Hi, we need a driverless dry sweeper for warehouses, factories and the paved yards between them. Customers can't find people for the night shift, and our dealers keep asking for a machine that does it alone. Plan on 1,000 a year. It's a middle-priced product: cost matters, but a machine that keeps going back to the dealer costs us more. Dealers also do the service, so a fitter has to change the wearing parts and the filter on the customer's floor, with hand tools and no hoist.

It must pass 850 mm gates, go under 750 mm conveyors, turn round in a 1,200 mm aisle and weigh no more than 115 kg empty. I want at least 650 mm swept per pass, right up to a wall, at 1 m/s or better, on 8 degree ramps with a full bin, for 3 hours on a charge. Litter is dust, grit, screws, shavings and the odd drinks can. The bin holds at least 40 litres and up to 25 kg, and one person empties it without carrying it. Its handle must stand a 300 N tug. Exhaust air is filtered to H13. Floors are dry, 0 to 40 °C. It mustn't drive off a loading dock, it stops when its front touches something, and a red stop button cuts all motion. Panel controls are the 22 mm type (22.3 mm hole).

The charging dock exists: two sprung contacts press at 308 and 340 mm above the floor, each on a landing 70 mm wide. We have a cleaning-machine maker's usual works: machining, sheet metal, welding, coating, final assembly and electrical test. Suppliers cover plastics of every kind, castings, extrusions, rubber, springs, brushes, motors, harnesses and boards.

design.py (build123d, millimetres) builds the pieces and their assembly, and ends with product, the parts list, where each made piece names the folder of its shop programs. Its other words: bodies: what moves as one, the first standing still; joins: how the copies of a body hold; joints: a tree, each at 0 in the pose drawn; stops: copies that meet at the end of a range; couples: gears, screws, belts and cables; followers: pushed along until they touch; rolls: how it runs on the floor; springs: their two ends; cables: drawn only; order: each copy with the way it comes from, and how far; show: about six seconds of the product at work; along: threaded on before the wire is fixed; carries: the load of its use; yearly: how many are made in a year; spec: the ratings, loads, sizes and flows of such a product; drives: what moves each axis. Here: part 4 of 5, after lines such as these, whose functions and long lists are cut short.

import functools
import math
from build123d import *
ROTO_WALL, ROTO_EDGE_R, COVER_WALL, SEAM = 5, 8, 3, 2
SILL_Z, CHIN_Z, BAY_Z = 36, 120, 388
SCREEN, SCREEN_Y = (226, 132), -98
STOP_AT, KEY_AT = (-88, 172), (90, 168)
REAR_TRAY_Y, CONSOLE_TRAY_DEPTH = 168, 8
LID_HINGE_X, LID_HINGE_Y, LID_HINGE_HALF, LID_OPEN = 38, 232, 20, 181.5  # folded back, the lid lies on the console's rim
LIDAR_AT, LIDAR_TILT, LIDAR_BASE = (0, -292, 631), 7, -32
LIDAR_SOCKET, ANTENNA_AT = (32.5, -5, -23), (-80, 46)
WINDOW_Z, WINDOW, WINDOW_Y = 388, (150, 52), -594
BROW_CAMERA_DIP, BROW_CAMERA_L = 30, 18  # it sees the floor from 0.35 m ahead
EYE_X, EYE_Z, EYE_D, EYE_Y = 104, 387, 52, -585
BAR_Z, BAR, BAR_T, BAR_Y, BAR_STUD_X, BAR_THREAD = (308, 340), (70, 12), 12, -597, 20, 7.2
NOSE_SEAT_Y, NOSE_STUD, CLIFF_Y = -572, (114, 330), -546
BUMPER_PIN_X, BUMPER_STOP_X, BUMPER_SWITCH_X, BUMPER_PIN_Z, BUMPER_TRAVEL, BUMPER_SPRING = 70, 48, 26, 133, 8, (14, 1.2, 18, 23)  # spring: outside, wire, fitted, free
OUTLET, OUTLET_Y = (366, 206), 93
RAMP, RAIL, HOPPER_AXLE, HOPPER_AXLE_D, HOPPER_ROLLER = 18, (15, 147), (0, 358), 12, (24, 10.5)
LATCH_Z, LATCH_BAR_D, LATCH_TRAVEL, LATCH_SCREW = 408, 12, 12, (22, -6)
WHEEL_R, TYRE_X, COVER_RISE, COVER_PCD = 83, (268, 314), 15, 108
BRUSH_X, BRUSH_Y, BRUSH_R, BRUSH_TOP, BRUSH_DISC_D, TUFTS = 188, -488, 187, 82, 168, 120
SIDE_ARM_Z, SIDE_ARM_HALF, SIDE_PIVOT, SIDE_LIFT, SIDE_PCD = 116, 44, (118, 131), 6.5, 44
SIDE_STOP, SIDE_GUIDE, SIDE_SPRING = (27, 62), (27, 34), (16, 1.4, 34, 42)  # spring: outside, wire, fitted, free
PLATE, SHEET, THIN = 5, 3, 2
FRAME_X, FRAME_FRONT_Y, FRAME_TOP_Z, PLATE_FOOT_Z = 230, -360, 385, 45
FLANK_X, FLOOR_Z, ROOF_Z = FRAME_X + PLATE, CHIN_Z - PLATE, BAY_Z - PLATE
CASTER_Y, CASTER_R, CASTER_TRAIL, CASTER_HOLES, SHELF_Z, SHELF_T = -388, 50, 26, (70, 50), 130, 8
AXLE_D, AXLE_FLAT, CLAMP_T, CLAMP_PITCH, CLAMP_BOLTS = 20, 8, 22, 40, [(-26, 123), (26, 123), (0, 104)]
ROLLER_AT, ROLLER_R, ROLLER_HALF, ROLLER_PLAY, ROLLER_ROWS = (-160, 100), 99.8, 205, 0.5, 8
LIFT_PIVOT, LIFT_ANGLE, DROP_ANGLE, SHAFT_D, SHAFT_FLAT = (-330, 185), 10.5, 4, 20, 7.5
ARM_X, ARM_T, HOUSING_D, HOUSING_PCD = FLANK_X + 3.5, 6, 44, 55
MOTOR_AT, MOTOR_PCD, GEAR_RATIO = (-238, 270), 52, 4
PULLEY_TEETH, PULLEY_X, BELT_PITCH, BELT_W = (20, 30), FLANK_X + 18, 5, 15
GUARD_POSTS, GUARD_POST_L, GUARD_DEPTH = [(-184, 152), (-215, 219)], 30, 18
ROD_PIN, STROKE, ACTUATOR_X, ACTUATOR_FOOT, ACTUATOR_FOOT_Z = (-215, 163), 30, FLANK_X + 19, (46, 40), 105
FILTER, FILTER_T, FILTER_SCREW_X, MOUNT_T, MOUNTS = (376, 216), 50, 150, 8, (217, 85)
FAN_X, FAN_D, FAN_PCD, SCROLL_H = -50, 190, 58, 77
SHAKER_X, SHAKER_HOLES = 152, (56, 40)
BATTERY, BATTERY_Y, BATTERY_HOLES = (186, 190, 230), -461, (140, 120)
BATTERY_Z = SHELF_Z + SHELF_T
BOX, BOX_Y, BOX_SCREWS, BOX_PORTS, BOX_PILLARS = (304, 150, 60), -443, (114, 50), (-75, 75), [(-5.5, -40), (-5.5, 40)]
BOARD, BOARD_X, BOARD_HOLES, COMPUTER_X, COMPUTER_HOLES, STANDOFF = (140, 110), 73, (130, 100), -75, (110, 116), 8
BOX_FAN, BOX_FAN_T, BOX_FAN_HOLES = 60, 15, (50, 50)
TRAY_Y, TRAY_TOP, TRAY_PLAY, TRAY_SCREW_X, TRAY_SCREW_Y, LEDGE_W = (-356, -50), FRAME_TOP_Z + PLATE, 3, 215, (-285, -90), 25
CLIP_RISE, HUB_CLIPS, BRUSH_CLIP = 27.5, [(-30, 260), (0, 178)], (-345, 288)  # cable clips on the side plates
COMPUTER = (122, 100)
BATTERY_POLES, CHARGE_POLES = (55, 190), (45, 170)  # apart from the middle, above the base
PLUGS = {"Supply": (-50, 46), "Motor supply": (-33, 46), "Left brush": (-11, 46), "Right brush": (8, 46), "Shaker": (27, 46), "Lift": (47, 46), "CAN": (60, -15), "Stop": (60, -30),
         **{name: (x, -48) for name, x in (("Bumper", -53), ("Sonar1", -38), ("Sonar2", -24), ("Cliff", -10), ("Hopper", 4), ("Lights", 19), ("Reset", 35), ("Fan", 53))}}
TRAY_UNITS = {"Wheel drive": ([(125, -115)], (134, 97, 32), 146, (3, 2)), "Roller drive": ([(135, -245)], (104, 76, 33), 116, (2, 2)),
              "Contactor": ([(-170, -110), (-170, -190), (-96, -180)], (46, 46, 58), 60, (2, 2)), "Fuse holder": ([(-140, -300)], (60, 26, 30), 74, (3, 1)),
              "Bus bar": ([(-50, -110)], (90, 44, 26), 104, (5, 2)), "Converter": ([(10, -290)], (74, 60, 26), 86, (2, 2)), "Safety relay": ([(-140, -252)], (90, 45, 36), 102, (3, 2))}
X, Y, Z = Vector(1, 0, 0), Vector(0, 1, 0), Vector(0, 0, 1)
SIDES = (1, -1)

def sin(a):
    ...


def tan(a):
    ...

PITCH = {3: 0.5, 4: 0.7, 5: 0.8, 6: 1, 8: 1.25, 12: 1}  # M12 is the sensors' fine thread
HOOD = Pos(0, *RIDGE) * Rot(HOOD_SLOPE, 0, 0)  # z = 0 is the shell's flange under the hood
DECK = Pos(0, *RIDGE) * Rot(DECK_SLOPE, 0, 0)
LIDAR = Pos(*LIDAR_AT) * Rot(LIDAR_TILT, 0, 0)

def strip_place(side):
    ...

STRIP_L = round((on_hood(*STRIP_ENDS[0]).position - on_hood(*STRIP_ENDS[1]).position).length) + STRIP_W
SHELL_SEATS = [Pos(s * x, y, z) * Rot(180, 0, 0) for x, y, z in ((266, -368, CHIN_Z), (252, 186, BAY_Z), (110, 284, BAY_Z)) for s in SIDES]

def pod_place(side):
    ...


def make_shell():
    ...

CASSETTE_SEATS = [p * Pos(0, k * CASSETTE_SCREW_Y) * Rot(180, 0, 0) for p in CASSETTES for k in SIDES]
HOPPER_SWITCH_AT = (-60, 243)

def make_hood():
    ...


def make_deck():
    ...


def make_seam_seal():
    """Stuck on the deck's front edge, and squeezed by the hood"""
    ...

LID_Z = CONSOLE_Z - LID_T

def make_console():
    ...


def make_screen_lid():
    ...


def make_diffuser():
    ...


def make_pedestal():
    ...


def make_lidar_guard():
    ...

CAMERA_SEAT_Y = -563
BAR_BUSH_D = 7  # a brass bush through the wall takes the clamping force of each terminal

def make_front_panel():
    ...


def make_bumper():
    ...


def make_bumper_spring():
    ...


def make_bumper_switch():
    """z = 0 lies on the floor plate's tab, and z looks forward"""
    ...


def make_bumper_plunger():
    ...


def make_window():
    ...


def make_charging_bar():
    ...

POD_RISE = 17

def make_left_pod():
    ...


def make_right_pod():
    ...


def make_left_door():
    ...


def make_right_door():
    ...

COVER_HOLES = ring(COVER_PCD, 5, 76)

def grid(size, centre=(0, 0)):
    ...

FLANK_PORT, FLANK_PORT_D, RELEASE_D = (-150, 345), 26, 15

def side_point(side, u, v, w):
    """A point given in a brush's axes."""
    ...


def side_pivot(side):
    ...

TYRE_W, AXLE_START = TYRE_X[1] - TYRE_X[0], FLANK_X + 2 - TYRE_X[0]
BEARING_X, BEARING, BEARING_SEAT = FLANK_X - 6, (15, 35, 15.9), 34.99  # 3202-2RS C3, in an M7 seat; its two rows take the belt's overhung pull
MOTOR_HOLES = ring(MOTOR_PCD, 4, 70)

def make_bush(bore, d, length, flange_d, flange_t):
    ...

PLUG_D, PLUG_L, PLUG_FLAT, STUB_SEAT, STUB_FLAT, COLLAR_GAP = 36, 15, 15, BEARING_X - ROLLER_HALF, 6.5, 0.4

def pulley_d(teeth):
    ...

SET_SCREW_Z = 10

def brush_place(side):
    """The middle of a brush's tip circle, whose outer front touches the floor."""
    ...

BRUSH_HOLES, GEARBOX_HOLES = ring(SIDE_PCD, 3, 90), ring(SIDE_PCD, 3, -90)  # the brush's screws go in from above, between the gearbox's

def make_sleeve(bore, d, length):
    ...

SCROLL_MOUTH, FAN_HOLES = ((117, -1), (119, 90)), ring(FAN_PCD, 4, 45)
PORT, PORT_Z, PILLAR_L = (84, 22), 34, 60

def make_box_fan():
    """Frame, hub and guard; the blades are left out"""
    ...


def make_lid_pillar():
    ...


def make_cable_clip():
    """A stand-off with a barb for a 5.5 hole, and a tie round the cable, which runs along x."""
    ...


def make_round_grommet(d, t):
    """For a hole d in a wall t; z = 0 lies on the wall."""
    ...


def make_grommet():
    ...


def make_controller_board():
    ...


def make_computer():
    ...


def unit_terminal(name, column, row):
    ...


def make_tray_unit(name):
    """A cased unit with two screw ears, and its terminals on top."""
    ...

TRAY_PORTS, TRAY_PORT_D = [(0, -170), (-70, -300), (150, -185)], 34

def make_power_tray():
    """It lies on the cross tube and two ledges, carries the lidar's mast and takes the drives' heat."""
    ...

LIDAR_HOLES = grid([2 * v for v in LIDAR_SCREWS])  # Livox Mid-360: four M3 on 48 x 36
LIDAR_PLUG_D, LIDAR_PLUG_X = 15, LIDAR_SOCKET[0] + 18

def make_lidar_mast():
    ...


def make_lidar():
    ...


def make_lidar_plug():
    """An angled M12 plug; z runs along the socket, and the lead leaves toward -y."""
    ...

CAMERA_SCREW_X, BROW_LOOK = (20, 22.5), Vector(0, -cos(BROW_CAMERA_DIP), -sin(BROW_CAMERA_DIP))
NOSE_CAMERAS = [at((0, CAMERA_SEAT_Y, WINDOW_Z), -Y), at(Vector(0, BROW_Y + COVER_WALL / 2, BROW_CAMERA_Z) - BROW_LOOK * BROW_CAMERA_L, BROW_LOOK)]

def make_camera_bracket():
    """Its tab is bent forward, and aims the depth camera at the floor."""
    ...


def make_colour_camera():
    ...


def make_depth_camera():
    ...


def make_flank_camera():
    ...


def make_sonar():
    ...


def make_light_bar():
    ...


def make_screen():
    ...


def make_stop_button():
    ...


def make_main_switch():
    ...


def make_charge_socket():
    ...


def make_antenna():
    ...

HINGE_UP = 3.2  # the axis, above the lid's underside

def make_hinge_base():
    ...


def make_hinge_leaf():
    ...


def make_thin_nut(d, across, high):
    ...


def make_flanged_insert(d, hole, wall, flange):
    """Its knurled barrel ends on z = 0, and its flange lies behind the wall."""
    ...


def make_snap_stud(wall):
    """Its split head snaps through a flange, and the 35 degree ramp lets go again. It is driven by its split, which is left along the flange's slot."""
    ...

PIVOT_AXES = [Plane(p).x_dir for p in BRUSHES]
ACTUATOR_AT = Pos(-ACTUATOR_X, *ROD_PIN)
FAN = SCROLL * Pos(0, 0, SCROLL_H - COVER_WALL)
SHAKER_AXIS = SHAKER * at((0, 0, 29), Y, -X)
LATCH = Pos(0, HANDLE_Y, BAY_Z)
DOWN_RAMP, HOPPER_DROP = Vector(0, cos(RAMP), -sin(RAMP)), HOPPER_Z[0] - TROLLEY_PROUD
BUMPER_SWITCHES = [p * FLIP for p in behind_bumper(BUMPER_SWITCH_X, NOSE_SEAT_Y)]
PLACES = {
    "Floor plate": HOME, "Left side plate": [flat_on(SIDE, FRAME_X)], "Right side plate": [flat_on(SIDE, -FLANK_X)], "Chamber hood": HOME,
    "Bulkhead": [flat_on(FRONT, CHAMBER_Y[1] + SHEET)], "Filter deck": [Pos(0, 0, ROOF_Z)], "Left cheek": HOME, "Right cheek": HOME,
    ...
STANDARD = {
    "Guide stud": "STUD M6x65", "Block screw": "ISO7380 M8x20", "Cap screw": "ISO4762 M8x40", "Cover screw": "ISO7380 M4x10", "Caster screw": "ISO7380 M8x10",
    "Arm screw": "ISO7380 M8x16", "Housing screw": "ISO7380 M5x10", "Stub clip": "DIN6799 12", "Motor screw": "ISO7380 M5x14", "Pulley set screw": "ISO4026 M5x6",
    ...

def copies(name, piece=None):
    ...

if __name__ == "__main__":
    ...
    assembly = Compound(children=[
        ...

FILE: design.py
        *copies("Box fan", make_box_fan()),  # Box fan
        *copies("Box fan screw"),  # Box fan screw
        *copies("Lid pillar", make_lid_pillar()),  # Lid pillar
        *copies("Pillar screw"),  # Pillar screw
        *copies("Lid screw"),  # Lid screw
        *copies("Cable clip", make_cable_clip()),  # Cable clip
        *copies("Standoff"),  # Standoff
        *copies("Grommet", make_grommet()),  # Grommet
        *copies("Tray grommet", make_round_grommet(TRAY_PORT_D, PLATE)),  # Tray grommet
        *copies("Flank grommet", make_round_grommet(FLANK_PORT_D, PLATE)),  # Flank grommet
        *copies("Controller board", make_controller_board()),  # Controller board
        *copies("Computer", make_computer()),  # Computer
        *copies("Board screw"),  # Board screw
        *copies("Power tray", make_power_tray()),  # Power tray
        *copies("Tray screw"),  # Tray screw
        *copies("Wheel drive", make_tray_unit("Wheel drive")),  # Wheel drive
        *copies("Roller drive", make_tray_unit("Roller drive")),  # Roller drive
        *copies("Contactor", make_tray_unit("Contactor")),  # Contactor
        *copies("Fuse holder", make_tray_unit("Fuse holder")),  # Fuse holder
        *copies("Bus bar", make_tray_unit("Bus bar")),  # Bus bar
        *copies("Converter", make_tray_unit("Converter")),  # Converter
        *copies("Safety relay", make_tray_unit("Safety relay")),  # Safety relay
        *copies("Unit screw"),  # Unit screw
        *copies("Lidar mast", make_lidar_mast()),  # Lidar mast
        *copies("Mast screw"),  # Mast screw
        *copies("Lidar", make_lidar()),  # Lidar
        *copies("Lidar plug", make_lidar_plug()),  # Lidar plug
        *copies("Pedestal", make_pedestal()),  # Pedestal
        *copies("Lidar guard", make_lidar_guard()),  # Lidar guard
        *copies("Lidar screw"),  # Lidar screw
        *copies("Pedestal screw"),  # Pedestal screw
        *copies("Guard screw"),  # Guard screw
        *copies("Front panel", make_front_panel()),  # Front panel
        *copies("Bumper", make_bumper()),  # Bumper
        *copies("Bumper spring", make_bumper_spring()),  # Bumper spring
        *copies("Bumper insert"),  # Bumper insert
        *copies("Bumper washer", make_sleeve(5.3, 15, 1.2)),  # Bumper washer
        *copies("Bumper screw"),  # Bumper screw
        *copies("Bumper switch", make_bumper_switch()),  # Bumper switch
        *copies("Bumper plunger", make_bumper_plunger()),  # Bumper plunger
        *copies("Window", make_window()),  # Window
        *copies("Charging bar", make_charging_bar()),  # Charging bar
        *copies("Bar bush", make_bush(4.3, BAR_BUSH_D, COVER_WALL, 11, 1)),  # Bar bush
        *copies("Bar screw"),  # Bar screw
        *copies("Sonar", make_sonar()),  # Sonar
        *copies("Sonar nut", make_thin_nut(18, 24, 4)),  # Sonar nut
        *copies("Camera bracket", make_camera_bracket()),  # Camera bracket
        *copies("Camera bracket screw"),  # Camera bracket screw
        *copies("Colour camera", make_colour_camera()),  # Colour camera
        *copies("Depth camera", make_depth_camera()),  # Depth camera
        *copies("Camera screw"),  # Camera screw
        *copies("Nose insert"),  # Nose insert
        *copies("Nose stud", make_snap_stud(SHEET)),  # Nose stud
        *copies("Nose screw"),  # Nose screw
        *copies("Shell", make_shell()),  # Shell
        *copies("Shell insert", make_flanged_insert(5, 7, ROTO_WALL, 16)),  # Shell insert
        *copies("Shell screw"),  # Shell screw
        *copies("Left pod", make_left_pod()),  # Left pod
        *copies("Right pod", make_right_pod()),  # Right pod
        *copies("Flank camera", make_flank_camera()),  # Flank camera
        *copies("Pod screw"),  # Pod screw
        *copies("Hood", make_hood()),  # Hood
        *copies("Diffuser", make_diffuser()),  # Diffuser
        *copies("Light bar", make_light_bar()),  # Light bar
        *copies("Deck", make_deck()),  # Deck
        *copies("Seam seal", make_seam_seal()),  # Seam seal
        *copies("Hood insert"),  # Hood insert
        *copies("Deck insert"),  # Deck insert
        *copies("Hood stud", make_snap_stud(ROTO_WALL)),  # Hood stud
        *copies("Top screw"),  # Top screw
        *copies("Console", make_console()),  # Console
        *copies("Console screw"),  # Console screw
        *copies("Console insert", make_flanged_insert(4, 5.5, COVER_WALL, 12)),  # Console insert
        *copies("Screen", make_screen()),  # Screen
        *copies("Stop button", make_stop_button()),  # Stop button
        *copies("Main switch", make_main_switch()),  # Main switch
        *copies("Charge socket", make_charge_socket()),  # Charge socket
        *copies("Antenna", make_antenna()),  # Antenna
        *copies("Button nut", make_thin_nut(22, 27, 5)),  # Button nut
        *copies("Hinge base", make_hinge_base()),  # Hinge base
        *copies("Hinge leaf", make_hinge_leaf()),  # Hinge leaf
        *copies("Hinge screw"),  # Hinge screw
        *copies("Hinge nut"),  # Hinge nut
        *copies("Screen lid", make_screen_lid()),  # Screen lid
        *copies("Left door", make_left_door()),  # Left door
        *copies("Right door", make_right_door()),  # Right door
        *copies("Door screw"),  # Door screw
    ])


# ---------------------------------------------------------------- Product

def every(*names):
    return [f"{name}-{k + 1}" for name in names for k in range(len(PLACES[name]))]


def of_side(side, *names):
    """The first half of each piece's copies is on the left, the second on the right."""
    return [c for name in names for k, c in enumerate(every(name)) if (k < len(PLACES[name]) / 2) == (side > 0)]


def xyz(v):
    return [round(c, 3) + 0.0 for c in (v.position if isinstance(v, Location) else v)]


def axis_of(copy):
    name, _, number = copy.rpartition("-")
    return xyz(Plane(PLACES[name][int(number) - 1]).z_dir)


def put(names, way=Z, travel=60):
    return {"put": [names] if isinstance(names, str) else list(names), "from": xyz(way), "travel": travel}


def lead_in(names, *moves):
    return {"put": list(names), "path": [xyz(move) for move in moves]}


def drive(names, travel=40):
    """Steps that bring fasteners in along their own axes."""
    ways = {}
    for copy in names:
        ways.setdefault(tuple(axis_of(copy)), []).append(copy)
    return [put(group, way, travel) for way, group in ways.items()]


def group(name, steps, way=Z, travel=100):
    return [{"group": name, "steps": steps}, put("@" + name, way, travel)]


def first(*names):
    return {"put": list(names)}


def thread(d, pitch, start, end, male=False):
    return {"male": male, "d": d, "pitch": pitch, "from": list(start), "to": list(end)}


def tapped(points, d, start, end):
    return [thread(d, PITCH[d], (*p, start), (*p, end)) for p in points]


def made(material, finish, *names):
    return {name: {"folder": name.lower().replace(" ", "_"), "material": material, "finish": finish} for name in names}


def bought(name, grams, finish="black plastic", threads=None, **more):
    return {"bought": name, "grams": grams, "finish": finish, **({"threads": threads} if threads else {}), **more}


GREY, BLUE_GREY, DARK, BLACK_COAT = "#686d75 plastic", "#707488 paint", "#454546 plastic", "#242426 paint"
HUB_MOTOR = "hub motor 6.5 inch, 24 V 250 W, 12 Nm, solid tyre, encoder 4096, spring brake with hand release"
SWIVEL_CASTER = "swivel castor 100 mm, polyurethane, thread guards, 150 kg"
ROLLER_MOTOR = f"brushless motor 24 V 200 W with Hall sensors and {GEAR_RATIO}:1 planetary gearhead"
SIDE_MOTOR = "DC motor 24 V 40 W with 30:1 worm gearhead, 100 rpm"
ACTUATOR = f"foot-mounted linear actuator 24 V 15 W, 500 N, {STROKE} mm stroke, self-locking, end switches"
BLOWER = "EC external-rotor motor 24 V (16 to 32 V) 170 W with 190 mm centrifugal fan wheel"
VIBRATOR = "vibration motor 24 V 20 W, 3000 rpm"
SLAM_LATCH = f"slam latch for a {LATCH_BAR_D} mm bar, bevelled spring bolt with T-grip, {LATCH_TRAVEL} mm stroke"
PLUNGER_SWITCH = f"sealed plunger switch M12, break contact, 24 V 1 A, {BUMPER_TRAVEL} mm stroke"
INSET_WHEEL = "inset wheel 50 mm in a closed cassette, 40 kg"
LID_HINGE = "butt hinge 40 mm, die-cast"
SEALED_BEARING = "BEARING 3202-2RS C3, sealed double-row angular contact ball bearing 15 x 35 x 15.9"

PIECES = {
    **made("HDPE", GREY, "Shell", "Hopper"),
    **made("ABS", GREY, "Hood", "Deck", "Bumper", "Left door", "Right door"),
    **made("ABS", BLUE_GREY, "Front panel", "Left pod", "Right pod"),
    **made("ABS", DARK, "Console", "Pedestal", "Belt guard"), **made("PA6-GF30", DARK, "Lidar guard"), **made("ABS", "#8f9094 paint", "Wheel cover"),
    **made("PP-GF30", "black plastic", "Filter housing", "Fan scroll"),
    # Lid and window are smoked and the diffusers opal, all three see-through
    **made("PC", "#6c6c6e plastic", "Screen lid"), **made("acrylic", "#1c1c1e plastic", "Window"), **made("PC", "white plastic", "Diffuser"),
    **made("mild steel S235", BLACK_COAT, "Floor plate", "Left side plate", "Right side plate", "Chamber hood", "Bulkhead", "Filter deck", "Left cheek", "Right cheek", "Cross tube",
           "Battery shelf", "Tray ledge", "Hopper rail", "Hopper guide", "Pivot bracket", "Hopper handle", "Latch bar", "Lidar mast", "Power tray", "Door bracket", "Roller hatch",
           "Cross skirt bar", "Side skirt bar"),
    **made("mild steel S235", "zinc steel", "Drive arm", "Idler arm", "Drop lug", "Side arm", "Handle plate"),
    **made("steel C45", "zinc steel", "Cross shaft", "Drive stub", "Idler stub", "Hopper axle"), **made("acetal (POM)", "black plastic", "Hopper roller"),
    **made("aluminium 6061-T6", "aluminium", "Wheel block", "Wheel cap", "Bearing housing", "Brush hub", "Handle plug"),
    **made("aluminium 5052-H32", "aluminium", "Electronics box", "Box lid", "Camera bracket", "Exhaust duct"),
    **made("brass C360", "nickel", "Charging bar"), **made("stainless steel 304", "stainless steel", "Arm spring", "Bumper spring"),
    **made("rubber NR", "black rubber", "Front flap", "Cross skirt", "Side skirt"), **made("foam", "black foam", "Inlet gasket", "Outlet gasket", "Housing gasket"),
    **made("FR4", "green", "Controller board"),
    **{name: {"bought": size} for name, size in STANDARD.items()},
    "Bearing outer": bought(SEALED_BEARING, 44, "steel"), "Bearing inner": bought(SEALED_BEARING, 22, "steel"),
    "Hub stator": bought(HUB_MOTOR, 1700, "steel"), "Hub rotor": bought(HUB_MOTOR, 1800, "#2a2a2a plastic", tapped(COVER_HOLES, 4, TYRE_W, TYRE_W - 8)),
    "Caster plate": bought(SWIVEL_CASTER, 260, "blackened steel"), "Caster fork": bought(SWIVEL_CASTER, 320, "blackened steel"), "Caster wheel": bought(SWIVEL_CASTER, 300),
    "Shaft bush": bought("flanged bush 20x24x11, sintered bronze", 18, "bronze", material="sintered bronze"), "Arm bush": bought("flanged bush 10x12x6, polymer", 1, material="acetal (POM)"),
    "Arm washer": bought("washer DIN 9021 M8", 6, "zinc steel"), "Spring washer": bought("washer DIN 9021 M6", 3, "zinc steel"), "Bumper washer": bought("washer DIN 9021 M5", 1.5, "zinc steel"),
    "Bar bush": bought("flanged bush 4.3x7x4, brass", 1.5, "brass", material="brass C360"),
    **{name: bought("flanged insert M5 for plastics, knurled, 7 mm hole", 6, "brass", tapped([(0, 0)], 5, 0, -ROTO_WALL - 3), material="brass C360") for name in ("Shell insert", "Cassette insert")},
    "Console insert": bought("flanged insert M4 for plastics, knurled, 5.5 mm hole", 3, "brass", tapped([(0, 0)], 4, 0, -COVER_WALL - 3), material="brass C360"),
    **{name: bought(f"snap stud M5 with split head, for a 5.5 mm hole in a {wall} mm wall", 1, threads=[thread(5, PITCH[5], (0, 0, 0), (0, 0, -7), True)], material="PA6")
       for name, wall in (("Hood stud", ROTO_WALL), ("Nose stud", SHEET))},
    "Cable clip": bought("push-in stand-off with cable tie, for a 5.5 mm hole", 2, material="PA6"),
    "Lid pillar": bought("hexagon spacer M4x60, female at both ends", 17, "zinc steel", [*tapped([(0, 0)], 4, 0, 10), *tapped([(0, 0)], 4, PILLAR_L, PILLAR_L - 10)]),
    "Roller brush": bought("roller brush 200 x 410, eight rows of PP bristles", 2000),
    "Roller motor": bought(ROLLER_MOTOR, 2700, threads=tapped(MOTOR_HOLES, 5, 0, -10)), "Roller motor shaft": bought(ROLLER_MOTOR, 100, "steel"),
    **{name: bought(f"toothed pulley HTD 5M-15, {teeth} teeth", grams, "aluminium", [thread(5, PITCH[5], (0, pulley_d(teeth) / 2 - 2, SET_SCREW_Z), (0, bore / 2, SET_SCREW_Z))])
       for name, teeth, bore, grams in zip(("Motor pulley", "Roller pulley"), PULLEY_TEETH, (14, BEARING[0]), (35, 85))},
    "Belt": bought("toothed belt HTD 500-5M-15", 35, "black rubber", material="rubber CR"),
    "Guard post": bought("hexagon spacer M5x30, male and female", 12, "zinc steel", [thread(5, PITCH[5], (0, 0, 0), (0, 0, -ARM_T), True), *tapped([(0, 0)], 5, GUARD_POST_L, GUARD_POST_L - 10)]),
    "Pivot pin": bought("clevis pin 10x100 with clip groove", 66, "zinc steel"),
    "Actuator case": bought(ACTUATOR, 520, "aluminium"), "Actuator rod": bought(ACTUATOR, 110, "stainless steel"),
    "Side motor": bought(SIDE_MOTOR, 1150, threads=tapped(GEARBOX_HOLES, 5, 0, 10)), "Side motor shaft": bought(SIDE_MOTOR, 60, "steel"),
    "Side brush": bought("side brush 375 mm, PP bristles in a disc with three M6 brass inserts", 650, "#232323 plastic", tapped(BRUSH_HOLES, 6, BRUSH_TOP, BRUSH_TOP - 9)),
    "Filter": bought("HEPA panel filter H13, 376 x 216 x 50, with gasket", 1100, "white"),
    "Filter screw": bought("thumb screw M6x60 with bonded sealing washer", 20, threads=[thread(6, 1, (0, 0, -30), (0, 0, -60), True)]),
    "Rubber mount": bought("anti-vibration mount 12x8, M4 studs", 5, "black rubber", [thread(4, PITCH[4], (0, 0, 0), (0, 0, -6), True), thread(4, PITCH[4], (0, 0, MOUNT_T), (0, 0, MOUNT_T + 10), True)]),
    "Fan stator": bought(BLOWER, 700, "aluminium", tapped(FAN_HOLES, 4, 0, -8)), "Fan impeller": bought(BLOWER, 600),
    "Shaker motor": bought(VIBRATOR, 450, "aluminium"), "Shaker weight": bought(VIBRATOR, 100, "steel"),
    "Latch body": bought(SLAM_LATCH, 190, "blackened steel"), "Latch pin": bought(SLAM_LATCH, 45, "blackened steel"),
    "Wheel cassette": bought(INSET_WHEEL, 40, material="PA6-GF30"), "Trolley wheel": bought(INSET_WHEEL, 35, material="PA6"),
    "Switch target": bought("flat-head elevator bolt DIN 15237 M6x14, steel", 7, "zinc steel", [thread(6, PITCH[6], (0, 0, 0), (0, 0, -14), True)]),
    "Hopper switch": bought("inductive proximity switch M12, 24 V, 6 mm range", 25, "nickel", [thread(12, 1, (0, 0, 23), (0, 0, -7), True)]),
    "Cliff sensor": bought("photoelectric sensor M12 with background suppression, 24 V, set to 130 mm", 25, "nickel", [thread(12, 1, (0, 0, 14), (0, 0, -20), True)]),
    "Bumper switch": bought(PLUNGER_SWITCH, 14, "nickel", [thread(12, 1, (0, 0, 7), (0, 0, -14), True)]), "Bumper plunger": bought(PLUNGER_SWITCH, 3, "stainless steel"),
    "Switch nut": bought("thin nut M12x1", 5, "nickel", [thread(12, 1, (0, 0, 0), (0, 0, 4))]),
    "Battery": bought("LiFePO4 battery 25.6 V 40 Ah, with protection board, thermistors, charge gauge on CAN and fused charge port", 11000, "#2b3a55 plastic", tapped(grid(BATTERY_HOLES), 6, 0, 12)),
    "Grommet": bought("oval cable grommet 84x22", 4, "black rubber", material="rubber EPDM"),
    "Seam seal": bought("self-adhesive foam tape 3 x 3, closed-cell", 1, "black foam", material="foam"),
    **{name: bought(f"cable grommet for a {d} mm hole", grams, "black rubber", material="rubber EPDM")
       for name, d, grams in (("Tray grommet", TRAY_PORT_D, 2), ("Flank grommet", FLANK_PORT_D, 1))},
    "Computer": bought("navigation computer 24 V 25 W, with Wi-Fi, 4G and inertial sensor", 750, "#33363b paint"),
    "Box fan": bought("axial fan 60 x 15, 24 V 2 W, 25 cubic metres an hour, with guard", 45, threads=tapped(grid(BOX_FAN_HOLES), 4, 0, BOX_FAN_T)),
    "Antenna": bought("self-adhesive 4G and Wi-Fi antenna with twin coaxial lead", 15),
    "Wheel drive": bought("sealed two-channel hub servo drive 24 V, 2 x 15 A (30 A peak), CAN, brake outputs, inrush limiter, brake chopper", 560),
    "Roller drive": bought("sealed brushless motor drive 24 V 15 A (30 A peak), CAN, inrush limiter", 320),
    "Contactor": bought("sealed DC contactor 24 V 100 A, with mirror contact and terminal boots", 240), "Fuse holder": bought("covered fuse holder with MIDI fuse 60 A and blade fuse 2 A", 60),
    "Bus bar": bought("covered three-pole distribution block 100 A, with blade fuses", 140), "Converter": bought("potted DC converter, 18 to 36 V in, 24 V 5 A out", 250),
    "Safety relay": bought("sealed two-channel safety relay 24 V, with cross-fault detection and monitored reset", 190),
    "Lidar plug": bought("angled plug M12, 12 poles, on a moulded lead", 25, threads=[thread(12, 1, (0, 0, 0), (0, 0, 9))]),
    "Lidar": bought("3D lidar 360 x 59 degrees, 24 V 6.5 W, Ethernet", 265, "#1b1b1d plastic",
                    [*tapped(LIDAR_HOLES, 3, LIDAR_BASE, LIDAR_BASE + 6), thread(12, 1, LIDAR_SOCKET, Vector(LIDAR_SOCKET) + X * 8, True)]),
    "Colour camera": bought("colour camera module, USB 5 V 1 W", 45, threads=tapped([(s * CAMERA_SCREW_X[0], 0) for s in SIDES], 3, 0, 6)),
    "Depth camera": bought("depth camera, USB 5 V 2 W", 80, threads=tapped([(s * CAMERA_SCREW_X[1], 0) for s in SIDES], 3, 0, 6)), "Flank camera": bought("compact depth camera, USB 5 V 2 W", 40, "#2a2a2c plastic"),
    "Sonar": bought("ultrasonic sensor M18, 24 V 1 W", 35, "#333335 plastic", [thread(18, 1, (0, 0, 0), (0, 0, -30), True)]), "Sonar nut": bought("thin nut M18x1", 3, threads=[thread(18, 1, (0, 0, 0), (0, 0, 4))]),
    "Light bar": bought("LED bar 24 V 3 W", 15, "white plastic"), "Screen": bought("touch screen 10.1 inch, 24 V 6 W", 520),
    "Stop button": bought("emergency stop switch 22 mm, two break contacts, 24 V 6 A", 55, "#d5201f plastic", [thread(22, 1.5, (0, 0, 0), (0, 0, -14), True)]),
    "Main switch": bought("latching push switch 22 mm, 24 V 6 A", 40, "#77787b plastic", [thread(22, 1.5, (0, 0, 0), (0, 0, -14), True)]),
    "Charge socket": bought("charging socket 22 mm with cap, 30 V 16 A", 35, threads=[thread(22, 1.5, (0, 0, 0), (0, 0, -14), True)]),
    "Button nut": bought("panel nut M22x1.5", 3, threads=[thread(22, 1.5, (0, 0, 0), (0, 0, 5))]),
    "Hinge base": bought(LID_HINGE, 12, "#5c5c5e paint"), "Hinge leaf": bought(LID_HINGE, 7, "#5c5c5e paint"),
}

NAMED = list(zip(SIDES, ("left", "right")))
BODIES = {
    "frame": [],
    **{f"{name} wheel": of_side(s, "Hub rotor", "Wheel cover", "Cover screw") for s, name in NAMED},
    "caster fork": every("Caster fork"), "caster wheel": every("Caster wheel"),
    "roller arms": every("Cross shaft", "Drive arm", "Idler arm", "Arm washer", "Arm screw", "Bearing housing", "Bearing outer", "Housing screw", "Roller motor", "Motor screw", "Belt",
                         "Guard post", "Belt guard", "Post screw", "Drop lug", "Drop screw", "Drop lock nut"),
    "roller": every("Roller brush", "Drive stub", "Idler stub", "Stub clip", "Bearing inner", "Roller pulley") + ["Pulley set screw-2"],
    "roller motor shaft": every("Roller motor shaft", "Motor pulley") + ["Pulley set screw-1"],
    "actuator rod": every("Actuator rod", "Lift pin", "Lift pin nut"),
    **{f"{name} arm": of_side(s, "Side arm", "Side motor", "Gearbox screw", "Arm bush", "Arm press nut", "Stop screw", "Stop lock nut") for s, name in NAMED},
    **{f"{name} brush": of_side(s, "Side motor shaft", "Brush hub", "Hub set screw", "Side brush", "Brush screw") for s, name in NAMED},
    "impeller": every("Fan impeller"), "shaker weight": every("Shaker weight"), "latch pin": every("Latch pin"),
    "hopper": every("Hopper", "Hopper handle", "Handle plug", "Handle plate", "Handle screw", "Latch bar", "Switch target", "Target nut", "Hopper axle", "Axle clip",
                    "Wheel cassette", "Cassette insert", "Cassette screw"),
    **{f"{name} ramp roller": of_side(s, "Hopper roller") for s, name in NAMED}, **{f"trolley wheel {k}": [copy] for k, copy in enumerate(every("Trolley wheel"), 1)},
    "bumper": every("Bumper", "Bumper insert", "Bumper washer", "Bumper screw"), **{f"{name} plunger": of_side(s, "Bumper plunger") for s, name in NAMED},
    "screen lid": every("Screen lid", "Hinge leaf"),
}


def joint(name, on, moves, point, axis, kind="hinge", **more):
    return {"name": name, "type": kind, "on": on, "moves": moves, "at": xyz(point), "axis": xyz(axis), **more}


RAMP_RUN = round(HOPPER_DROP / sin(RAMP) - 0.1, 1)

JOINTS = [
    *(joint(f"{name} wheel", "frame", f"{name} wheel", (s * sum(TYRE_X) / 2, 0, WHEEL_R), X) for s, name in NAMED),
    joint("caster swivel", "frame", "caster fork", (0, CASTER_Y, SHELF_Z - 15), Z), joint("caster wheel", "caster fork", "caster wheel", PLACES["Caster wheel"][0], X),
    # 0 is where the bristles just touch; the drop screws move this end of the range down by up to DROP_ANGLE
    joint("roller lift", "frame", "roller arms", (0, *LIFT_PIVOT), X, range=[0, LIFT_ANGLE]),
    joint("roller", "roller arms", "roller", (0, *ROLLER_AT), -X), joint("roller motor", "roller arms", "roller motor shaft", (ARM_X, *MOTOR_AT), -X),
    joint("actuator stroke", "frame", "actuator rod", ACTUATOR_AT, Z, "slide", range=[0, STROKE]),
    *(joint(f"{name} float", "frame", f"{name} arm", side_pivot(s), -axis, range=[0, SIDE_LIFT]) for (s, name), axis in zip(NAMED, PIVOT_AXES)),
    *(joint(f"{name} brush", f"{name} arm", f"{name} brush", side_point(s, 0, 0, SIDE_ARM_Z), Plane(brush_place(s)).z_dir * -s) for s, name in NAMED),
    joint("fan", "frame", "impeller", FAN * Pos(0, 0, -25), Z), joint("shaker", "frame", "shaker weight", SHAKER_AXIS * Pos(0, 0, 25), Y),
    joint("latch", "frame", "latch pin", LATCH, Z, "slide", range=[0, LATCH_TRAVEL]),
    # At the end of the ramps the hopper stands on its wheels, and rolls away
    joint("hopper", "frame", "hopper", (0, *HOPPER_AXLE), DOWN_RAMP, "slide", range=[0, RAMP_RUN], comes_out=True, after={"latch": LATCH_TRAVEL}, holds_by=["Latch pin-1", "Latch bar-1"]),
    *(joint(f"{name} ramp roller", "hopper", f"{name} ramp roller", place, X) for (_, name), place in zip(NAMED, PLACES["Hopper roller"])),
    *(joint(f"trolley wheel {k}", "hopper", f"trolley wheel {k}", place, X) for k, place in enumerate(PLACES["Trolley wheel"], 1)),
    joint("bumper", "frame", "bumper", (0, NOSE_SEAT_Y, BUMPER_PIN_Z), Y, "slide", range=[0, BUMPER_TRAVEL]),
    *(joint(f"{name} plunger", "frame", f"{name} plunger", place, Y, "slide", range=[0, BUMPER_TRAVEL]) for (_, name), place in zip(NAMED, BUMPER_SWITCHES)),
    joint("screen lid", "frame", "screen lid", (0, LID_HINGE_Y, LID_Z + HINGE_UP), -X, range=[0, LID_OPEN], holds_by="hand"),
]


def paired(kind, ones, others):
    """Joins between two lists of copies; a list of one meets all of the other."""
    return [[a, others[k * len(others) // len(ones)], kind] for k, a in enumerate(ones)]


JOINS = [
    # MIG fillets
    *(pair for plate in every("Left side plate", "Right side plate") for pair in paired("weld", every("Floor plate", "Chamber hood", "Bulkhead", "Filter deck", "Cross tube"), [plate])),
    *paired("weld", every("Left cheek", "Right cheek", "Pivot bracket", "Chamber hood"), every("Floor plate")), *paired("weld", every("Left cheek", "Right cheek"), every("Cross tube")),
    *paired("weld", every("Chamber hood", "Filter deck"), every("Bulkhead")),
    *(pair for name in ("Hopper rail", "Hopper guide", "Tray ledge") for pair in paired("weld", every(name), every("Left side plate", "Right side plate"))),
    *paired("weld", every("Left cheek", "Right cheek"), every("Battery shelf")), *paired("weld", every("Drop lug"), every("Drive arm", "Idler arm")), ["Latch bar-1", "Hopper handle-1", "weld"],
    *paired("press", every("Shaft bush"), every("Left side plate", "Right side plate")), *paired("press", every("Arm bush"), every("Side arm")),
    *paired("press", every("Bearing outer"), every("Bearing housing")), *paired("press", every("Bearing inner"), every("Drive stub", "Idler stub")),
    # Studs, standoffs and press nuts clinch themselves into the sheet, before it is welded or coated
    *paired("press", every("Guide stud"), every("Floor plate")), *paired("press", every("Standoff"), every("Electronics box")), *paired("press", every("Arm press nut"), every("Side arm")),
    *paired("press", every("Hatch press nut"), every("Bulkhead")), *paired("press", every("Duct press nut"), every("Exhaust duct")), *paired("press", every("Cheek press nut"), every("Left cheek", "Right cheek")),
    # Knurled inserts are set hot, and the plastic flows round the knurl
    *paired("press", every("Filter insert"), every("Filter housing")), *paired("press", every("Hood insert"), every("Hood")), *paired("press", every("Deck insert", "Console insert"), every("Deck")),
    *paired("press", every("Shell insert"), every("Shell")), *paired("press", every("Nose insert"), every("Front panel")), *paired("press", every("Cassette insert", "Hopper axle"), every("Hopper")),
    *paired("press", every("Bumper insert"), every("Bumper")), *paired("snap", every("Hood stud"), every("Shell")), *paired("snap", every("Nose stud"), every("Left cheek", "Right cheek")),
    *paired("snap", every("Cable clip"), every("Left side plate", "Right side plate")),
    *paired("clamp", every("Wheel cap"), every("Hub stator")), *paired("snap", every("Grommet"), every("Electronics box")),
    *paired("snap", every("Tray grommet"), every("Power tray")), *paired("snap", every("Flank grommet"), every("Left side plate", "Right side plate")),
    *paired("glue", every("Handle plug"), every("Hopper handle")), *paired("glue", every("Hinge leaf"), every("Screen lid")),
    # Self-adhesive foam, and double-sided tape whose thickness is left out
    ["Inlet gasket-1", "Bulkhead-1", "glue"], *paired("glue", every("Outlet gasket", "Housing gasket"), every("Filter deck")),
    ["Window-1", "Front panel-1", "glue"], *paired("glue", every("Screen", "Antenna"), every("Console")), *paired("glue", every("Seam seal"), every("Deck")),
    *paired("glue", every("Diffuser"), every("Hood")), *paired("glue", every("Light bar"), every("Diffuser")),
]


def side_unit(s, name):
    one, up = lambda *names: of_side(s, *names), Plane(brush_place(s)).z_dir
    steps = [first(*one("Side arm")), *drive(one("Arm bush", "Arm press nut")), put(one("Side motor", "Side motor shaft"), up), *drive(one("Gearbox screw")),
             *group(f"{name} stop", [first(*one("Stop screw")), put(one("Stop lock nut"), -up)], up, 40)]
    return [*group(f"{name} side arm", steps), *drive(one("Pivot pin"), 110), put(one("Pin clip"), Plane(brush_place(s)).x_dir.cross(Y), 30),
            *(put(one(n), Z) for n in ("Lift stop nut", "Arm spring", "Spring washer", "Spring nut"))]


def brush_unit(s, name):
    """The brush is screwed to its hub on the bench; the hub's set screw is reached from the front, under the bumper."""
    one, up = lambda *names: of_side(s, *names), Plane(brush_place(s)).z_dir
    steps = [first(*one("Brush hub")), put(one("Side brush"), -up, 20), *drive(one("Brush screw"), 20)]
    return [*group(f"{name} brush unit", steps, -up, 30), *drive(one("Hub set screw"))]


def bearing_unit(s, stub):
    one = lambda *names: of_side(s, *names)
    steps = [first(*one("Bearing housing")), put(one("Bearing outer", "Bearing inner"), X * -s, 30), put(stub, X * -s, 80)]
    return [*group(f"{stub[:-2].lower()} unit", steps, X * s), *drive(one("Housing screw"))]


def with_nuts(sheet, nuts, way, travel=100):
    return group(sheet[:-2].lower(), [first(sheet), *drive(nuts, 15)], way, travel)


def arm_unit(s, arm):
    one = lambda *names: of_side(s, *names)
    steps = [first(arm), put(one("Drop lug"), X * s), *group(f"{arm[:-2].lower()} stop", [first(*one("Drop screw")), put(one("Drop lock nut"), -Z)], Z, 40)]
    return [{"group": arm[:-2].lower(), "steps": steps}, lead_in(["@" + arm[:-2].lower()], X * 12 * s, Z * 50, X * 60 * s)]


def wheel_unit(s):
    one = lambda *names: of_side(s, *names)
    return [put(one("Wheel block"), X * s), *drive(one("Block screw")), put(one("Hub stator", "Hub rotor"), X * s, 90), put(one("Wheel cap"), -Z, 30), *drive(one("Cap screw"), 45)]


FLAP_SCREWS, HATCH_SKIRT_SCREWS = (of_side(s, "Cross skirt screw") for s in SIDES)
LIDAR_UP, HOOD_UP, DECK_UP = Plane(LIDAR).z_dir, Plane(HOOD).z_dir, Plane(DECK).z_dir
ORDER = [
    first("Floor plate-1"), put(every("Guide stud"), -Z, 80), put(every("Pivot bracket")), put("Chamber hood-1", Y), put(every("Left side plate", "Right side plate"), Z, 400),
    *with_nuts("Bulkhead-1", every("Hatch press nut"), Y, 300), put(every("Cross tube", "Tray ledge")),
    *(step for s, name in NAMED for step in with_nuts(f"{name.title()} cheek-1", of_side(s, "Cheek press nut"), -Y)), lead_in(["Battery shelf-1"], Z * 20, Y * -240),
    put(every("Hopper rail", "Hopper guide"), Y, 250), put("Filter deck-1", Y, 260), *drive(every("Shaft bush", "Flank grommet")),
    *(step for s in SIDES for step in (put(of_side(s, "Cable clip")[:2], X * s, 120), lead_in(of_side(s, "Cable clip")[2:], X * -15 * s, Y * -320))),
    put(every("Caster plate", "Caster fork", "Caster wheel"), -Z), *drive(every("Caster screw")),
    *(step for s, name in NAMED for step in side_unit(s, name)),
    *drive(every("Front flap", "Side skirt"), 20), *drive(["Cross skirt bar-1", *every("Side skirt bar")], 20), *drive(FLAP_SCREWS + every("Side skirt screw"), 20),
    put("Cross shaft-1", X, 500),
    *(step for s, arm in zip(SIDES, every("Drive arm", "Idler arm")) for step in arm_unit(s, arm)),
    lead_in(every("Roller motor", "Roller motor shaft"), X * -75, Z * 200), *drive(every("Motor screw")),
    *drive(every("Arm washer")), *drive(every("Arm screw")),
    # The roller is changed on the floor: hopper out, hatch off, the idler unit drawn back 30 behind the right door; the roller slips off its drive plug, and rolls out through the bay
    *bearing_unit(1, "Drive stub-1"), lead_in(["Roller brush-1"], X * -PLUG_L, Y * 620), *bearing_unit(-1, "Idler stub-1"), put("Stub clip-1", -Y, 30),
    *group("hatch", [first("Roller hatch-1"), put("Cross skirt-1", -Y, 20), put("Cross skirt bar-2", -Y, 20), *drive(HATCH_SKIRT_SCREWS, 20)], Y, 400), *drive(every("Hatch screw"), 20),
    put(every("Motor pulley", "Roller pulley"), X, 40), *drive(every("Pulley set screw"), 25),
    {"put": ["Belt-1"], "in_place": "wound"},  # slipped on with the motor slid inward, then tensioned by it
    *drive(every("Guard post")), put("Belt guard-1", X, 40), *drive(every("Post screw")),
    *group("actuator", [first(*every("Actuator case", "Actuator rod")), *drive(every("Lift pin")), *drive(every("Lift pin nut"))], -X), *drive(every("Actuator screw")),
    *(put(f"Door bracket-{k + 1}", X * s) for k, s in enumerate(SIDES)), *drive(every("Bracket screw")), *(step for s in SIDES for step in wheel_unit(s)),
    put("Inlet gasket-1", Y), put("Outlet gasket-1", -Z), put(every("Housing gasket", "Hopper switch")), put(every("Rubber mount")), put(every("Latch body", "Latch pin")), *drive(every("Latch screw")),
    put("Cliff sensor-1", -Z), put(every("Bumper switch", "Bumper plunger"), -Y), *drive(every("Switch nut"), 30),
    *group("filter unit", [first("Filter housing-1"), *drive(every("Filter insert")),
                           *group("fan unit", [first("Fan scroll-1"), put(every("Fan stator", "Fan impeller"), -Z, 90), *drive(every("Fan screw"))]), *drive(every("Scroll screw")),
                           put(every("Shaker motor", "Shaker weight")), *drive(every("Shaker screw"))]),
    *drive(every("Mount nut")), put("Filter-1", -Z, 100), *drive(every("Filter screw"), 70),
    # The bumper's screws take a spanner from above
    *group("bumper", [first("Bumper-1"), *drive(every("Bumper insert")), *drive(every("Bumper spring"))], -Y, 120), *drive(every("Bumper washer"), 15), *drive(every("Bumper screw"), 20),
    lead_in(["Battery-1"], Z * 12, Y * -280), *drive(every("Battery screw")),
    # Two screws in the low pocket free the nose, with the shell left on; behind it lie the battery, the bumper's screws and the side brushes' stop screws
    *group("nose", [first("Front panel-1"), *drive(every("Nose insert", "Bar bush")), *drive(every("Nose stud")), put(every("Window", "Charging bar", "Sonar"), -Y), *drive(every("Bar screw", "Sonar nut")),
                    *group("cameras", [first("Camera bracket-1"), *drive(every("Colour camera", "Depth camera")), *drive(every("Camera screw"))], Y), *drive(every("Camera bracket screw"))], -Y, 130),
    *drive(every("Nose screw")),
    put("Power tray-1"), *drive(every("Tray grommet"), 20), *drive(every("Tray screw"), 15), put(every(*TRAY_UNITS)), *drive(every("Unit screw")),
    *group("box", [first("Electronics box-1"), put(every("Standoff"), -Z, 20), *drive(every("Grommet"), 20), put(every("Lid pillar")), *drive(every("Pillar screw"))]), *drive(every("Box screw")),
    put(every("Controller board", "Computer"), Z, 70), *drive(every("Board screw")),
    *group("box lid", [first("Box lid-1"), put("Box fan-1"), *drive(every("Box fan screw"), 20)]), *drive(every("Lid screw"), 20),
    *group("lidar unit", [first("Lidar mast-1"), put("Lidar-1", LIDAR_UP), *drive(every("Lidar screw"), 20), put("Lidar plug-1", X, 30),
                          *group("pedestal", [first("Pedestal-1"), put("Lidar guard-1", LIDAR_UP), *drive(every("Guard screw"))], LIDAR_UP), *drive(every("Pedestal screw"), 20)]),
    *drive(every("Mast screw")),
    *group("body", [
        first("Shell-1"), *(lead_in([c], Z * 12, (-0.55 * p.position.X, -0.55 * p.position.Y, 0), Z * 520) for c, p in zip(every("Shell insert"), SHELL_SEATS)),
        *drive(every("Flank camera")), *drive(every("Left pod", "Right pod")),
        *(lead_in(of_side(s, "Pod screw"), Plane(pod_place(s)).z_dir * -140, Z * 250) for s in SIDES),
        {"group": "duct", "steps": [first("Exhaust duct-1"), *drive(every("Duct press nut"), 15)]}, lead_in(["@duct"], Y * -160, Z * 200), *drive(every("Duct screw"), 20),
        *group("deck", [first("Deck-1"), *drive(every("Deck insert")), put(every("Seam seal"), -Y, 20), put(every("Console insert"), -Z),
                        *group("console", [first("Console-1"), put(every("Screen", "Antenna"), -Z), put(every("Stop button", "Main switch", "Charge socket")), *drive(every("Button nut"), 50),
                                           put(every("Hinge base", "Hinge leaf")), *drive(every("Hinge screw"), 15), *drive(every("Hinge nut"), 15)]),
                        *drive(every("Console screw"), 70), put("Screen lid-1")], DECK_UP),
        *drive(every("Top screw"), 25)], Z, 700),
    *drive(every("Shell screw"), 15),
    # For service the hood is prised off its studs, over the fuses, the boards and their plugs; the console unscrews from above, over the drives and the fan
    *group("hood", [first("Hood-1"), *drive(every("Hood insert")), *drive(every("Hood stud")), *(put(every(name), -Plane(strip_place(1)).z_dir) for name in ("Diffuser", "Light bar"))], HOOD_UP, 150),
    *(lead_in([f"{name.title()} door-1"], (0.4 * s, 0, -9), X * 60 * s) for s, name in NAMED), *drive(every("Door screw")),
    *drive(every("Wheel cover")), *drive(every("Cover screw")), *(step for s, name in NAMED for step in brush_unit(s, name)),
    {"group": "hopper", "steps": [
        first("Hopper-1"), *(lead_in([c], Z * 12, Y * (OUTLET_Y - p.position.Y) / 2, Z * 360) for c, p in zip(every("Cassette insert"), CASSETTE_SEATS)),
        put(every("Wheel cassette", "Trolley wheel"), -Z), *drive(every("Cassette screw")), put("Switch target-1"), lead_in(["Target nut-1"], Z * -20, Y * -120, Z * 80),
        lead_in(every("Handle plate"), Y * -180, Z * 160),
        *group("handle", [first("Hopper handle-1"), put("Latch bar-1", X, 260), put(every("Handle plug"), -Z, 120)], Y), *drive(every("Handle screw")),
        put("Hopper axle-1", X, 500), *drive(every("Hopper roller")), put(every("Axle clip"), Z, 30)]},
    {**lead_in(["@hopper"], DOWN_RAMP * RAMP_RUN, Y * 320), "aside": {"Latch pin-1": [0, 0, LATCH_TRAVEL]}},
]


def cable(d, colour, *corners, moving=None):
    """Straight runs and bends through corners; with moving = (body, n) the last n corners ride on that body."""
    points, through = [Vector(c) for c in corners], []
    runs = [b - a for a, b in zip(points, points[1:])]
    ways = [runs[0].normalized(), *(run.normalized() for run in runs), runs[-1].normalized()]
    halves = [tan(a.get_angle(b) / 2) for a, b in zip(ways, ways[1:])]
    for k, point in enumerate(points):
        body = moving[0] if moving and k >= len(points) - moving[1] else "frame"
        if k in (0, len(points) - 1):
            through.append([body, xyz(point), xyz(ways[k])])
            continue
        radius = min(6 * d, *((runs[n].length - 1) / (halves[n] + halves[n + 1]) for n in (k - 1, k)))
        through += [[body, xyz(point + ways[n] * (radius * halves[k] * sign)), xyz(ways[n])] for n, sign in ((k, -1), (k + 1, 1))]
    return {"d": d, "finish": f"{colour} rubber", "through": through}


def terminal(name, column, row, z, copy=0):
    """A terminal on the power tray, and the corner above it."""
    point = Vector(*TRAY_UNITS[name][0][copy], TRAY_TOP) + unit_terminal(name, column, row)
    return [point, Vector(point.X, point.Y, z)]


def jumper(d, colour, z, start, end):
    return cable(d, colour, *terminal(*start[:3], z, *start[3:]), *terminal(*end[:3], z, *end[3:])[::-1])


def plug(name, z=FRAME_TOP_Z + PORT_Z):
    """A plug on the controller board, and the corner above it."""
    point = (PLACES["Controller board"][0] * Pos(*PLUGS[name], 1.6)).position
    return [point, Vector(point.X, point.Y, z)]


def rear_port(x, z=FRAME_TOP_Z + PORT_Z):
    return [(x, BOX_Y + BOX[1] / 2 - 14, z), (x, BOX_Y + BOX[1] / 2 + 20, z)]


def from_computer(x, side=1, z=FRAME_TOP_Z + PORT_Z):
    """A socket on the computer's rear or front, and a corner outside the box."""
    return [(x, BOX_Y + side * COMPUTER[1] / 2, z), (x, BOX_Y + side * (BOX[1] / 2 + 16), z)]


def pole(poles, side, face):
    return Vector(side * poles[0], BATTERY_Y + face * (BATTERY[1] / 2 + 5), BATTERY_Z + poles[1])


def through_flank(side, dy=0):
    return [(side * (FRAME_X - 30), FLANK_PORT[0] + dy, FLANK_PORT[1]), (side * HUB_CABLE_X, FLANK_PORT[0] + dy, FLANK_PORT[1])]


def to_hub(side):
    return [*through_flank(side, 3), (side * HUB_CABLE_X, -60, 320), (side * HUB_CABLE_X, 0, 200), (side * HUB_CABLE_X, 0, WHEEL_R + 20)]


def to_side_motor(side):
    """Round the cross tube, through its clip, and in a loop to the motor."""
    x, (y, z), ends = side * (FRAME_X - CLIP_RISE), BRUSH_CLIP, [side_point(side, -16, v, SIDE_ARM_Z + SHEET + 25) for v in (135, 104)]
    return [(x, -392, 400), (x, -392, 345), (x, y, z + 30), (x, y, z - 25), (ends[0].X, -352, 220), *ends]


def to_flank_camera(side):
    back = PLACES["Flank camera"][(1 - side) // 2] * Pos(0, 0, -POD_RISE)
    return [(side * 215, -300, 470), (side * 215, -20, 470), (back * Pos(0, 0, -45)).position, back.position]


def to_light(side):
    return [(strip_place(side) * Pos(12 - STRIP_L / 2, 0, z)).position for z in (-50, -COVER_WALL - 5.5)]


def on_lidar(*points):
    return [(LIDAR * Pos(*p)).position for p in points]


def up_the_nose(x, name):
    """Between the battery and the camera bracket, and through the front port to a plug."""
    y = BATTERY_Y - BATTERY[1] / 2 - 2.5
    return [(x, y, 300), (x, y, 392), (x, -540, 414), (x, -508, 414), *plug(name, 414)[::-1]]


def to_panel(point, dx, z, depth):
    """Over the fan, and up to the back of a switch or socket in the console."""
    return [(point[0] + dx, point[1], z), (point[0] + dx, point[1], LID_Z - depth)]


HUB_CABLE_X, MAIN, DRIVE = (FLANK_X + CLAMP_T + TYRE_X[0]) / 2, 1, (0, 2)  # MAIN and DRIVE number the contactors
CABLES = [
    # Battery, fuse, main contactor, distribution block, and the two drive contactors in series
    cable(7, "red", pole(BATTERY_POLES, -1, 1), (-55, -330, BATTERY_Z + BATTERY_POLES[1]), (-76, -300, 352), (-76, -300, 460), *terminal("Fuse holder", 2, 0, 460)[::-1]),
    cable(7, "black", pole(BATTERY_POLES, 1, 1), (55, -312, BATTERY_Z + BATTERY_POLES[1]), (-65, -296, 320), (-65, -296, 470), (-68, -200, 470), *terminal("Bus bar", 4, 0, 470)[::-1]),
    jumper(7, "red", 485, ("Fuse holder", 0, 0), ("Contactor", 0, 0, MAIN)), jumper(7, "red", 485, ("Contactor", 1, 0, MAIN), ("Bus bar", 0, 0)),
    jumper(7, "red", 475, ("Bus bar", 0, 1), ("Contactor", 1, 0, DRIVE[0])), jumper(7, "red", 505, ("Contactor", 0, 0, DRIVE[0]), ("Contactor", 0, 0, DRIVE[1])),
    jumper(7, "red", 495, ("Contactor", 1, 0, DRIVE[1]), ("Bus bar", 1, 0)),
    # The main contactor's coil: fuse, coil, main switch, minus
    jumper(3, "red", 470, ("Fuse holder", 1, 0), ("Contactor", 0, 1, MAIN)),
    cable(3, "yellow", *terminal("Contactor", 1, 1, 520, MAIN), (KEY_AT[0] - 4, -60, 560), *to_panel(KEY_AT, -4, 560, 40)),
    cable(3, "black", *terminal("Bus bar", 4, 1, 520), (KEY_AT[0] + 4, -60, 556), *to_panel(KEY_AT, 4, 556, 40)),
    # Charging bars and the hand charger's socket
    *(cable(5, colour, (s * BAR_STUD_X, BAR_Y + 6.2, z), (s * BAR_STUD_X, BAR_Y + 25, z - 10), (s * 8, -574, 230), (s * 48, -584, 230), pole(CHARGE_POLES, s, -1) - Y * 22, pole(CHARGE_POLES, s, -1))
      for s, z, colour in zip(SIDES, BAR_Z, ("red", "black"))),
    *(cable(5, colour, *to_panel((0, REAR_TRAY_Y), 4 * s, 562, CONSOLE_TRAY_DEPTH + 32)[::-1], (72 + 4 * s, -150, 545), (72 + 4 * s, -290, 510), (6 * s, -490, 475), (s * 78, -535, 460), (s * 78, -545, 415),
            (s * 78, -580, 365), (s * 74, -584, 330), pole(CHARGE_POLES, s, -1) - Y * 22, pole(CHARGE_POLES, s, -1)) for s, colour in zip(SIDES, ("red", "black"))),
    # Two-core feeds of the drive rail
    jumper(8, "black", 452, ("Bus bar", 2, 0), ("Wheel drive", 0, 0)), jumper(7, "black", 482, ("Bus bar", 3, 0), ("Roller drive", 0, 1)),
    cable(6, "black", *terminal("Bus bar", 1, 1, 575), (FAN_X - 2, OUTLET_Y, 575), (FAN_X - 2, OUTLET_Y, FAN.position.Z)),
    cable(6, "black", *plug("Motor supply", 420), rear_port(42, 420)[1], (74, -300, 440), (74, -215, 500), *terminal("Bus bar", 2, 1, 500)[::-1]),
    # Two-core feeds of the logic rail
    cable(5, "black", *terminal("Bus bar", 3, 1, 510), (-72, -235, 510), (-72, -275, 490), *terminal("Converter", 0, 1, 470)[::-1]),
    cable(4, "black", *plug("Supply", 414), *rear_port(49, 414), (36, -330, 445), *terminal("Converter", 1, 0, 445)[::-1]),
    cable(5, "black", *from_computer(-108), (-70, -335, 450), *terminal("Converter", 0, 0, 450)[::-1]), jumper(4, "black", 440, ("Converter", 1, 1), ("Safety relay", 2, 0)),
    # Motors
    cable(7, "black", *terminal("Wheel drive", 2, 0, 455), (*TRAY_PORTS[2], 455), (*TRAY_PORTS[2], FLANK_PORT[1]), *to_hub(1)),
    cable(7, "black", *terminal("Wheel drive", 1, 0, 465), (TRAY_PORTS[0][0] - 6, TRAY_PORTS[0][1], 465), (TRAY_PORTS[0][0] - 6, TRAY_PORTS[0][1], FLANK_PORT[1]), *to_hub(-1)),
    cable(7, "black", *terminal("Roller drive", 0, 0, 450), (70, -185, 450), (TRAY_PORTS[0][0] + 6, TRAY_PORTS[0][1], 450), (TRAY_PORTS[0][0] + 6, TRAY_PORTS[0][1], 330), (-10, -225, 300),
          (50, *MOTOR_AT), (ARM_X - 150, *MOTOR_AT), moving=("roller arms", 2)),
    cable(5, "black", *plug("Left brush"), rear_port(62)[1], (200, -335, 419), *to_side_motor(1), moving=("left arm", 2)),
    cable(5, "black", *plug("Right brush"), rear_port(81)[1], (-200, -335, 405), *to_side_motor(-1), moving=("right arm", 2)),
    cable(4, "black", *plug("Shaker"), rear_port(100)[1], (SHAKER_X, -290, 500), (SHAKER_AXIS * Pos(0, 0, -38)).position),
    cable(4, "black", *plug("Lift"), *rear_port(107), (-20, -325, 430), (-70, -309, 430), (-70, -309, 365), (-190, -200, 355), *through_flank(-1, -4)[:1],
          (-ACTUATOR_X, FLANK_PORT[0] - 4, FLANK_PORT[1]), (-ACTUATOR_X, -160, 298), (-ACTUATOR_X, ROD_PIN[0] + 16, 298)),
    # Stop circuit, four cores each: both channels of the button, each contactor's coil and mirror contact; two cores each from the board
    cable(5, "yellow", *terminal("Safety relay", 0, 1, 520), (STOP_AT[0], -150, 558), *to_panel(STOP_AT, 0, 558, 44)),
    *(jumper(4, "yellow", 465, ("Safety relay", column, 1), ("Contactor", 1, 1, copy)) for column, copy in zip((1, 2), DRIVE)),
    cable(4, "yellow", *plug("Stop", 436), (66, -400, 436), *rear_port(66, 423), (-50, -322, 480), *terminal("Safety relay", 1, 0, 475)[::-1]),
    cable(4, "yellow", *plug("Reset", 436), (72, -400, 436), *rear_port(72, 423), (-50, -328, 492), *terminal("Safety relay", 0, 0, 495)[::-1]),
    # CAN bus, and the fan's speed line
    cable(4, "grey", *plug("CAN", 430), (COMPUTER_X + COMPUTER[0] / 2 + 30, -450, 415), (COMPUTER_X + COMPUTER[0] / 2, -450, 415)),
    cable(4, "grey", *plug("CAN", 436), (112, -405, 436), *rear_port(94, 422), *terminal("Roller drive", 1, 0, 445)[::-1]),
    jumper(4, "grey", 440, ("Roller drive", 1, 1), ("Wheel drive", 1, 1)),
    cable(4, "grey", *terminal("Wheel drive", 2, 1, 468), (TRAY_PORTS[2][0] - 9, TRAY_PORTS[2][1], 468), (TRAY_PORTS[2][0] - 9, TRAY_PORTS[2][1], 342), (20, -330, 342), (20, BATTERY_Y + BATTERY[1] / 2, 342)),
    cable(4, "grey", *plug("Fan", 440), (88, -400, 440), *rear_port(88, 422), (84, -260, 530), (FAN_X + 3, -40, 570), (FAN_X + 3, OUTLET_Y, 570), (FAN_X + 3, OUTLET_Y, FAN.position.Z)),
    # Sensors and lights
    *(cable(4, "grey", *plug(name, 422), (12 + 6 * k, -536, 422), (s * (EYE_X - 20), -530, 410), (s * EYE_X, -530, EYE_Z), (s * EYE_X, EYE_Y + 36, EYE_Z))
      for k, (name, s) in enumerate((("Sonar1", -1), ("Sonar2", 1)))),
    *(cable(3, "grey", *((s * BUMPER_SWITCH_X, NOSE_SEAT_Y + 11.5, BUMPER_PIN_Z + up) for up in (6, 30)), *up_the_nose(9 + 4 * s, "Bumper")) for s in SIDES),
    cable(3, "grey", (0, CLIFF_Y - 6, 125), (0, CLIFF_Y - 18, 125), (0, CLIFF_Y - 14, 150), *up_the_nose(29, "Cliff")),
    cable(4, "grey", *plug("Hopper", 432), (58, -400, 432), *rear_port(58, 423), (-100, -325, 445), (-212, -290, 450), (-212, -60, 485), (-190, 235, 485), (*HOPPER_SWITCH_AT, 450), (*HOPPER_SWITCH_AT, BAY_Z + 27)),
    *(cable(4, "grey", *plug("Lights", 440), (66 + 10 * k, -400, 440), *rear_port(67 + 10 * k, 415), (s * 130, -320, 480), *to_light(s)) for k, s in enumerate(SIDES)),
    # From the computer: lidar, cameras, screen, antenna, and the box's fan
    cable(6, "grey", *from_computer(-45), (LIDAR_PLUG_X, -300, 470), *on_lidar(*((LIDAR_PLUG_X, LIDAR_SOCKET[1], LIDAR_SOCKET[2] - down) for down in (70, 30)))),
    cable(4, "grey", *from_computer(-20, -1), (0, CAMERA_SEAT_Y + 18, WINDOW_Z), (0, CAMERA_SEAT_Y, WINDOW_Z)),
    cable(4, "grey", *from_computer(-28, -1), (-62, -540, 450), *((NOSE_CAMERAS[1] * Pos(-x, 0, BROW_CAMERA_L / 2)).position for x in (62, 48))),
    *(cable(4, "grey", *from_computer(x), *to_flank_camera(s)) for x, s in zip((-58, -96), SIDES)),
    cable(5, "grey", *from_computer(-80), (-75, -260, 530), (0, SCREEN_Y - 40, 560), (0, SCREEN_Y - 40, LID_Z - 16)),
    cable(3, "black", *from_computer(-88), (-82, -260, 535), *to_panel(ANTENNA_AT, 0, 566, COVER_WALL + 3)),
    cable(3, "black", *from_computer(-68), (-68, -352, 457), (-68, BOX_Y + BOX_FAN / 2, 457)),
]


def driven(name, by, rated, peak, speed, **more):
    return {"joint": name, "by": by, "rated": rated, "peak": peak, "speed": speed, **more}


product = {
    "name": "Autonomous industrial floor sweeper", "yearly": 1000, "pieces": PIECES, "bodies": BODIES, "joins": JOINS, "joints": JOINTS,
    "stops": [*({"joint": "roller lift", "at": 0, "between": [screw, "Floor plate-1"]} for screw in every("Drop screw")),
              {"joint": "roller lift", "at": LIFT_ANGLE, "between": ["Idler arm-1", "Lift pin-1"]},
              *({"joint": f"{name} float", "at": angle, "between": between} for s, name in NAMED
                for angle, between in ((0, of_side(s, "Stop screw") + ["Floor plate-1"]), (SIDE_LIFT, of_side(s, "Side arm", "Lift stop nut")))),
              *({"joint": "latch", "at": end, "between": ["Latch pin-1", "Latch body-1"]} for end in (0, LATCH_TRAVEL)),
              {"joint": "bumper", "at": 0, "between": ["Bumper washer-1", "Floor plate-1"]}, {"joint": "bumper", "at": BUMPER_TRAVEL, "between": ["Bumper-1", "Floor plate-1"]},
              *({"joint": "screen lid", "at": end, "between": ["Screen lid-1", "Console-1"]} for end in (0, LID_OPEN))],
    "followers": [{"joint": "roller lift", "between": ["Idler arm-1", "Lift pin-1"], "toward": -1},
                  *({"joint": f"{name} plunger", "between": [*of_side(s, "Bumper plunger"), "Bumper-1"], "toward": -1} for s, name in NAMED)],
    "couples": [{"follows": "roller motor", "drive": "roller", "between": ["Motor pulley-1", "Roller pulley-1"], "belt": "Belt-1"}],
    "springs": [{"copy": copy, "from": [body, xyz(seat)], "to": ["frame", xyz(seat * Pos(0, 0, size[2]))]}
                for name, size, bodies in (("Arm spring", SIDE_SPRING, ("left arm", "right arm")), ("Bumper spring", BUMPER_SPRING, ("bumper", "bumper")))
                for copy, seat, body in zip(every(name), PLACES[name], bodies)],
    "rolls": {"along": [0, -1, 0], "wheels": [["left wheel", "Hub rotor-1"], ["right wheel", "Hub rotor-2"], ["caster wheel", "Caster wheel-1"]]},
    "drives": [
        *(driven(f"{name} wheel", of_side(s, "Hub stator", "Hub rotor"), 12, 25, 830, brake=True) for s, name in NAMED),
        driven("roller", every("Roller motor", "Roller motor shaft"), 3.4, 7, 3000),
        driven("actuator stroke", every("Actuator case", "Actuator rod"), 500, 700, 8, brake=True),
        *(driven(f"{name} brush", of_side(s, "Side motor", "Side motor shaft"), 2.5, 8, 600) for s, name in NAMED),
        driven("fan", every("Fan stator", "Fan impeller"), 0.35, 0.5, 22000), driven("shaker", every("Shaker motor", "Shaker weight"), 0.05, 0.15, 18000)],
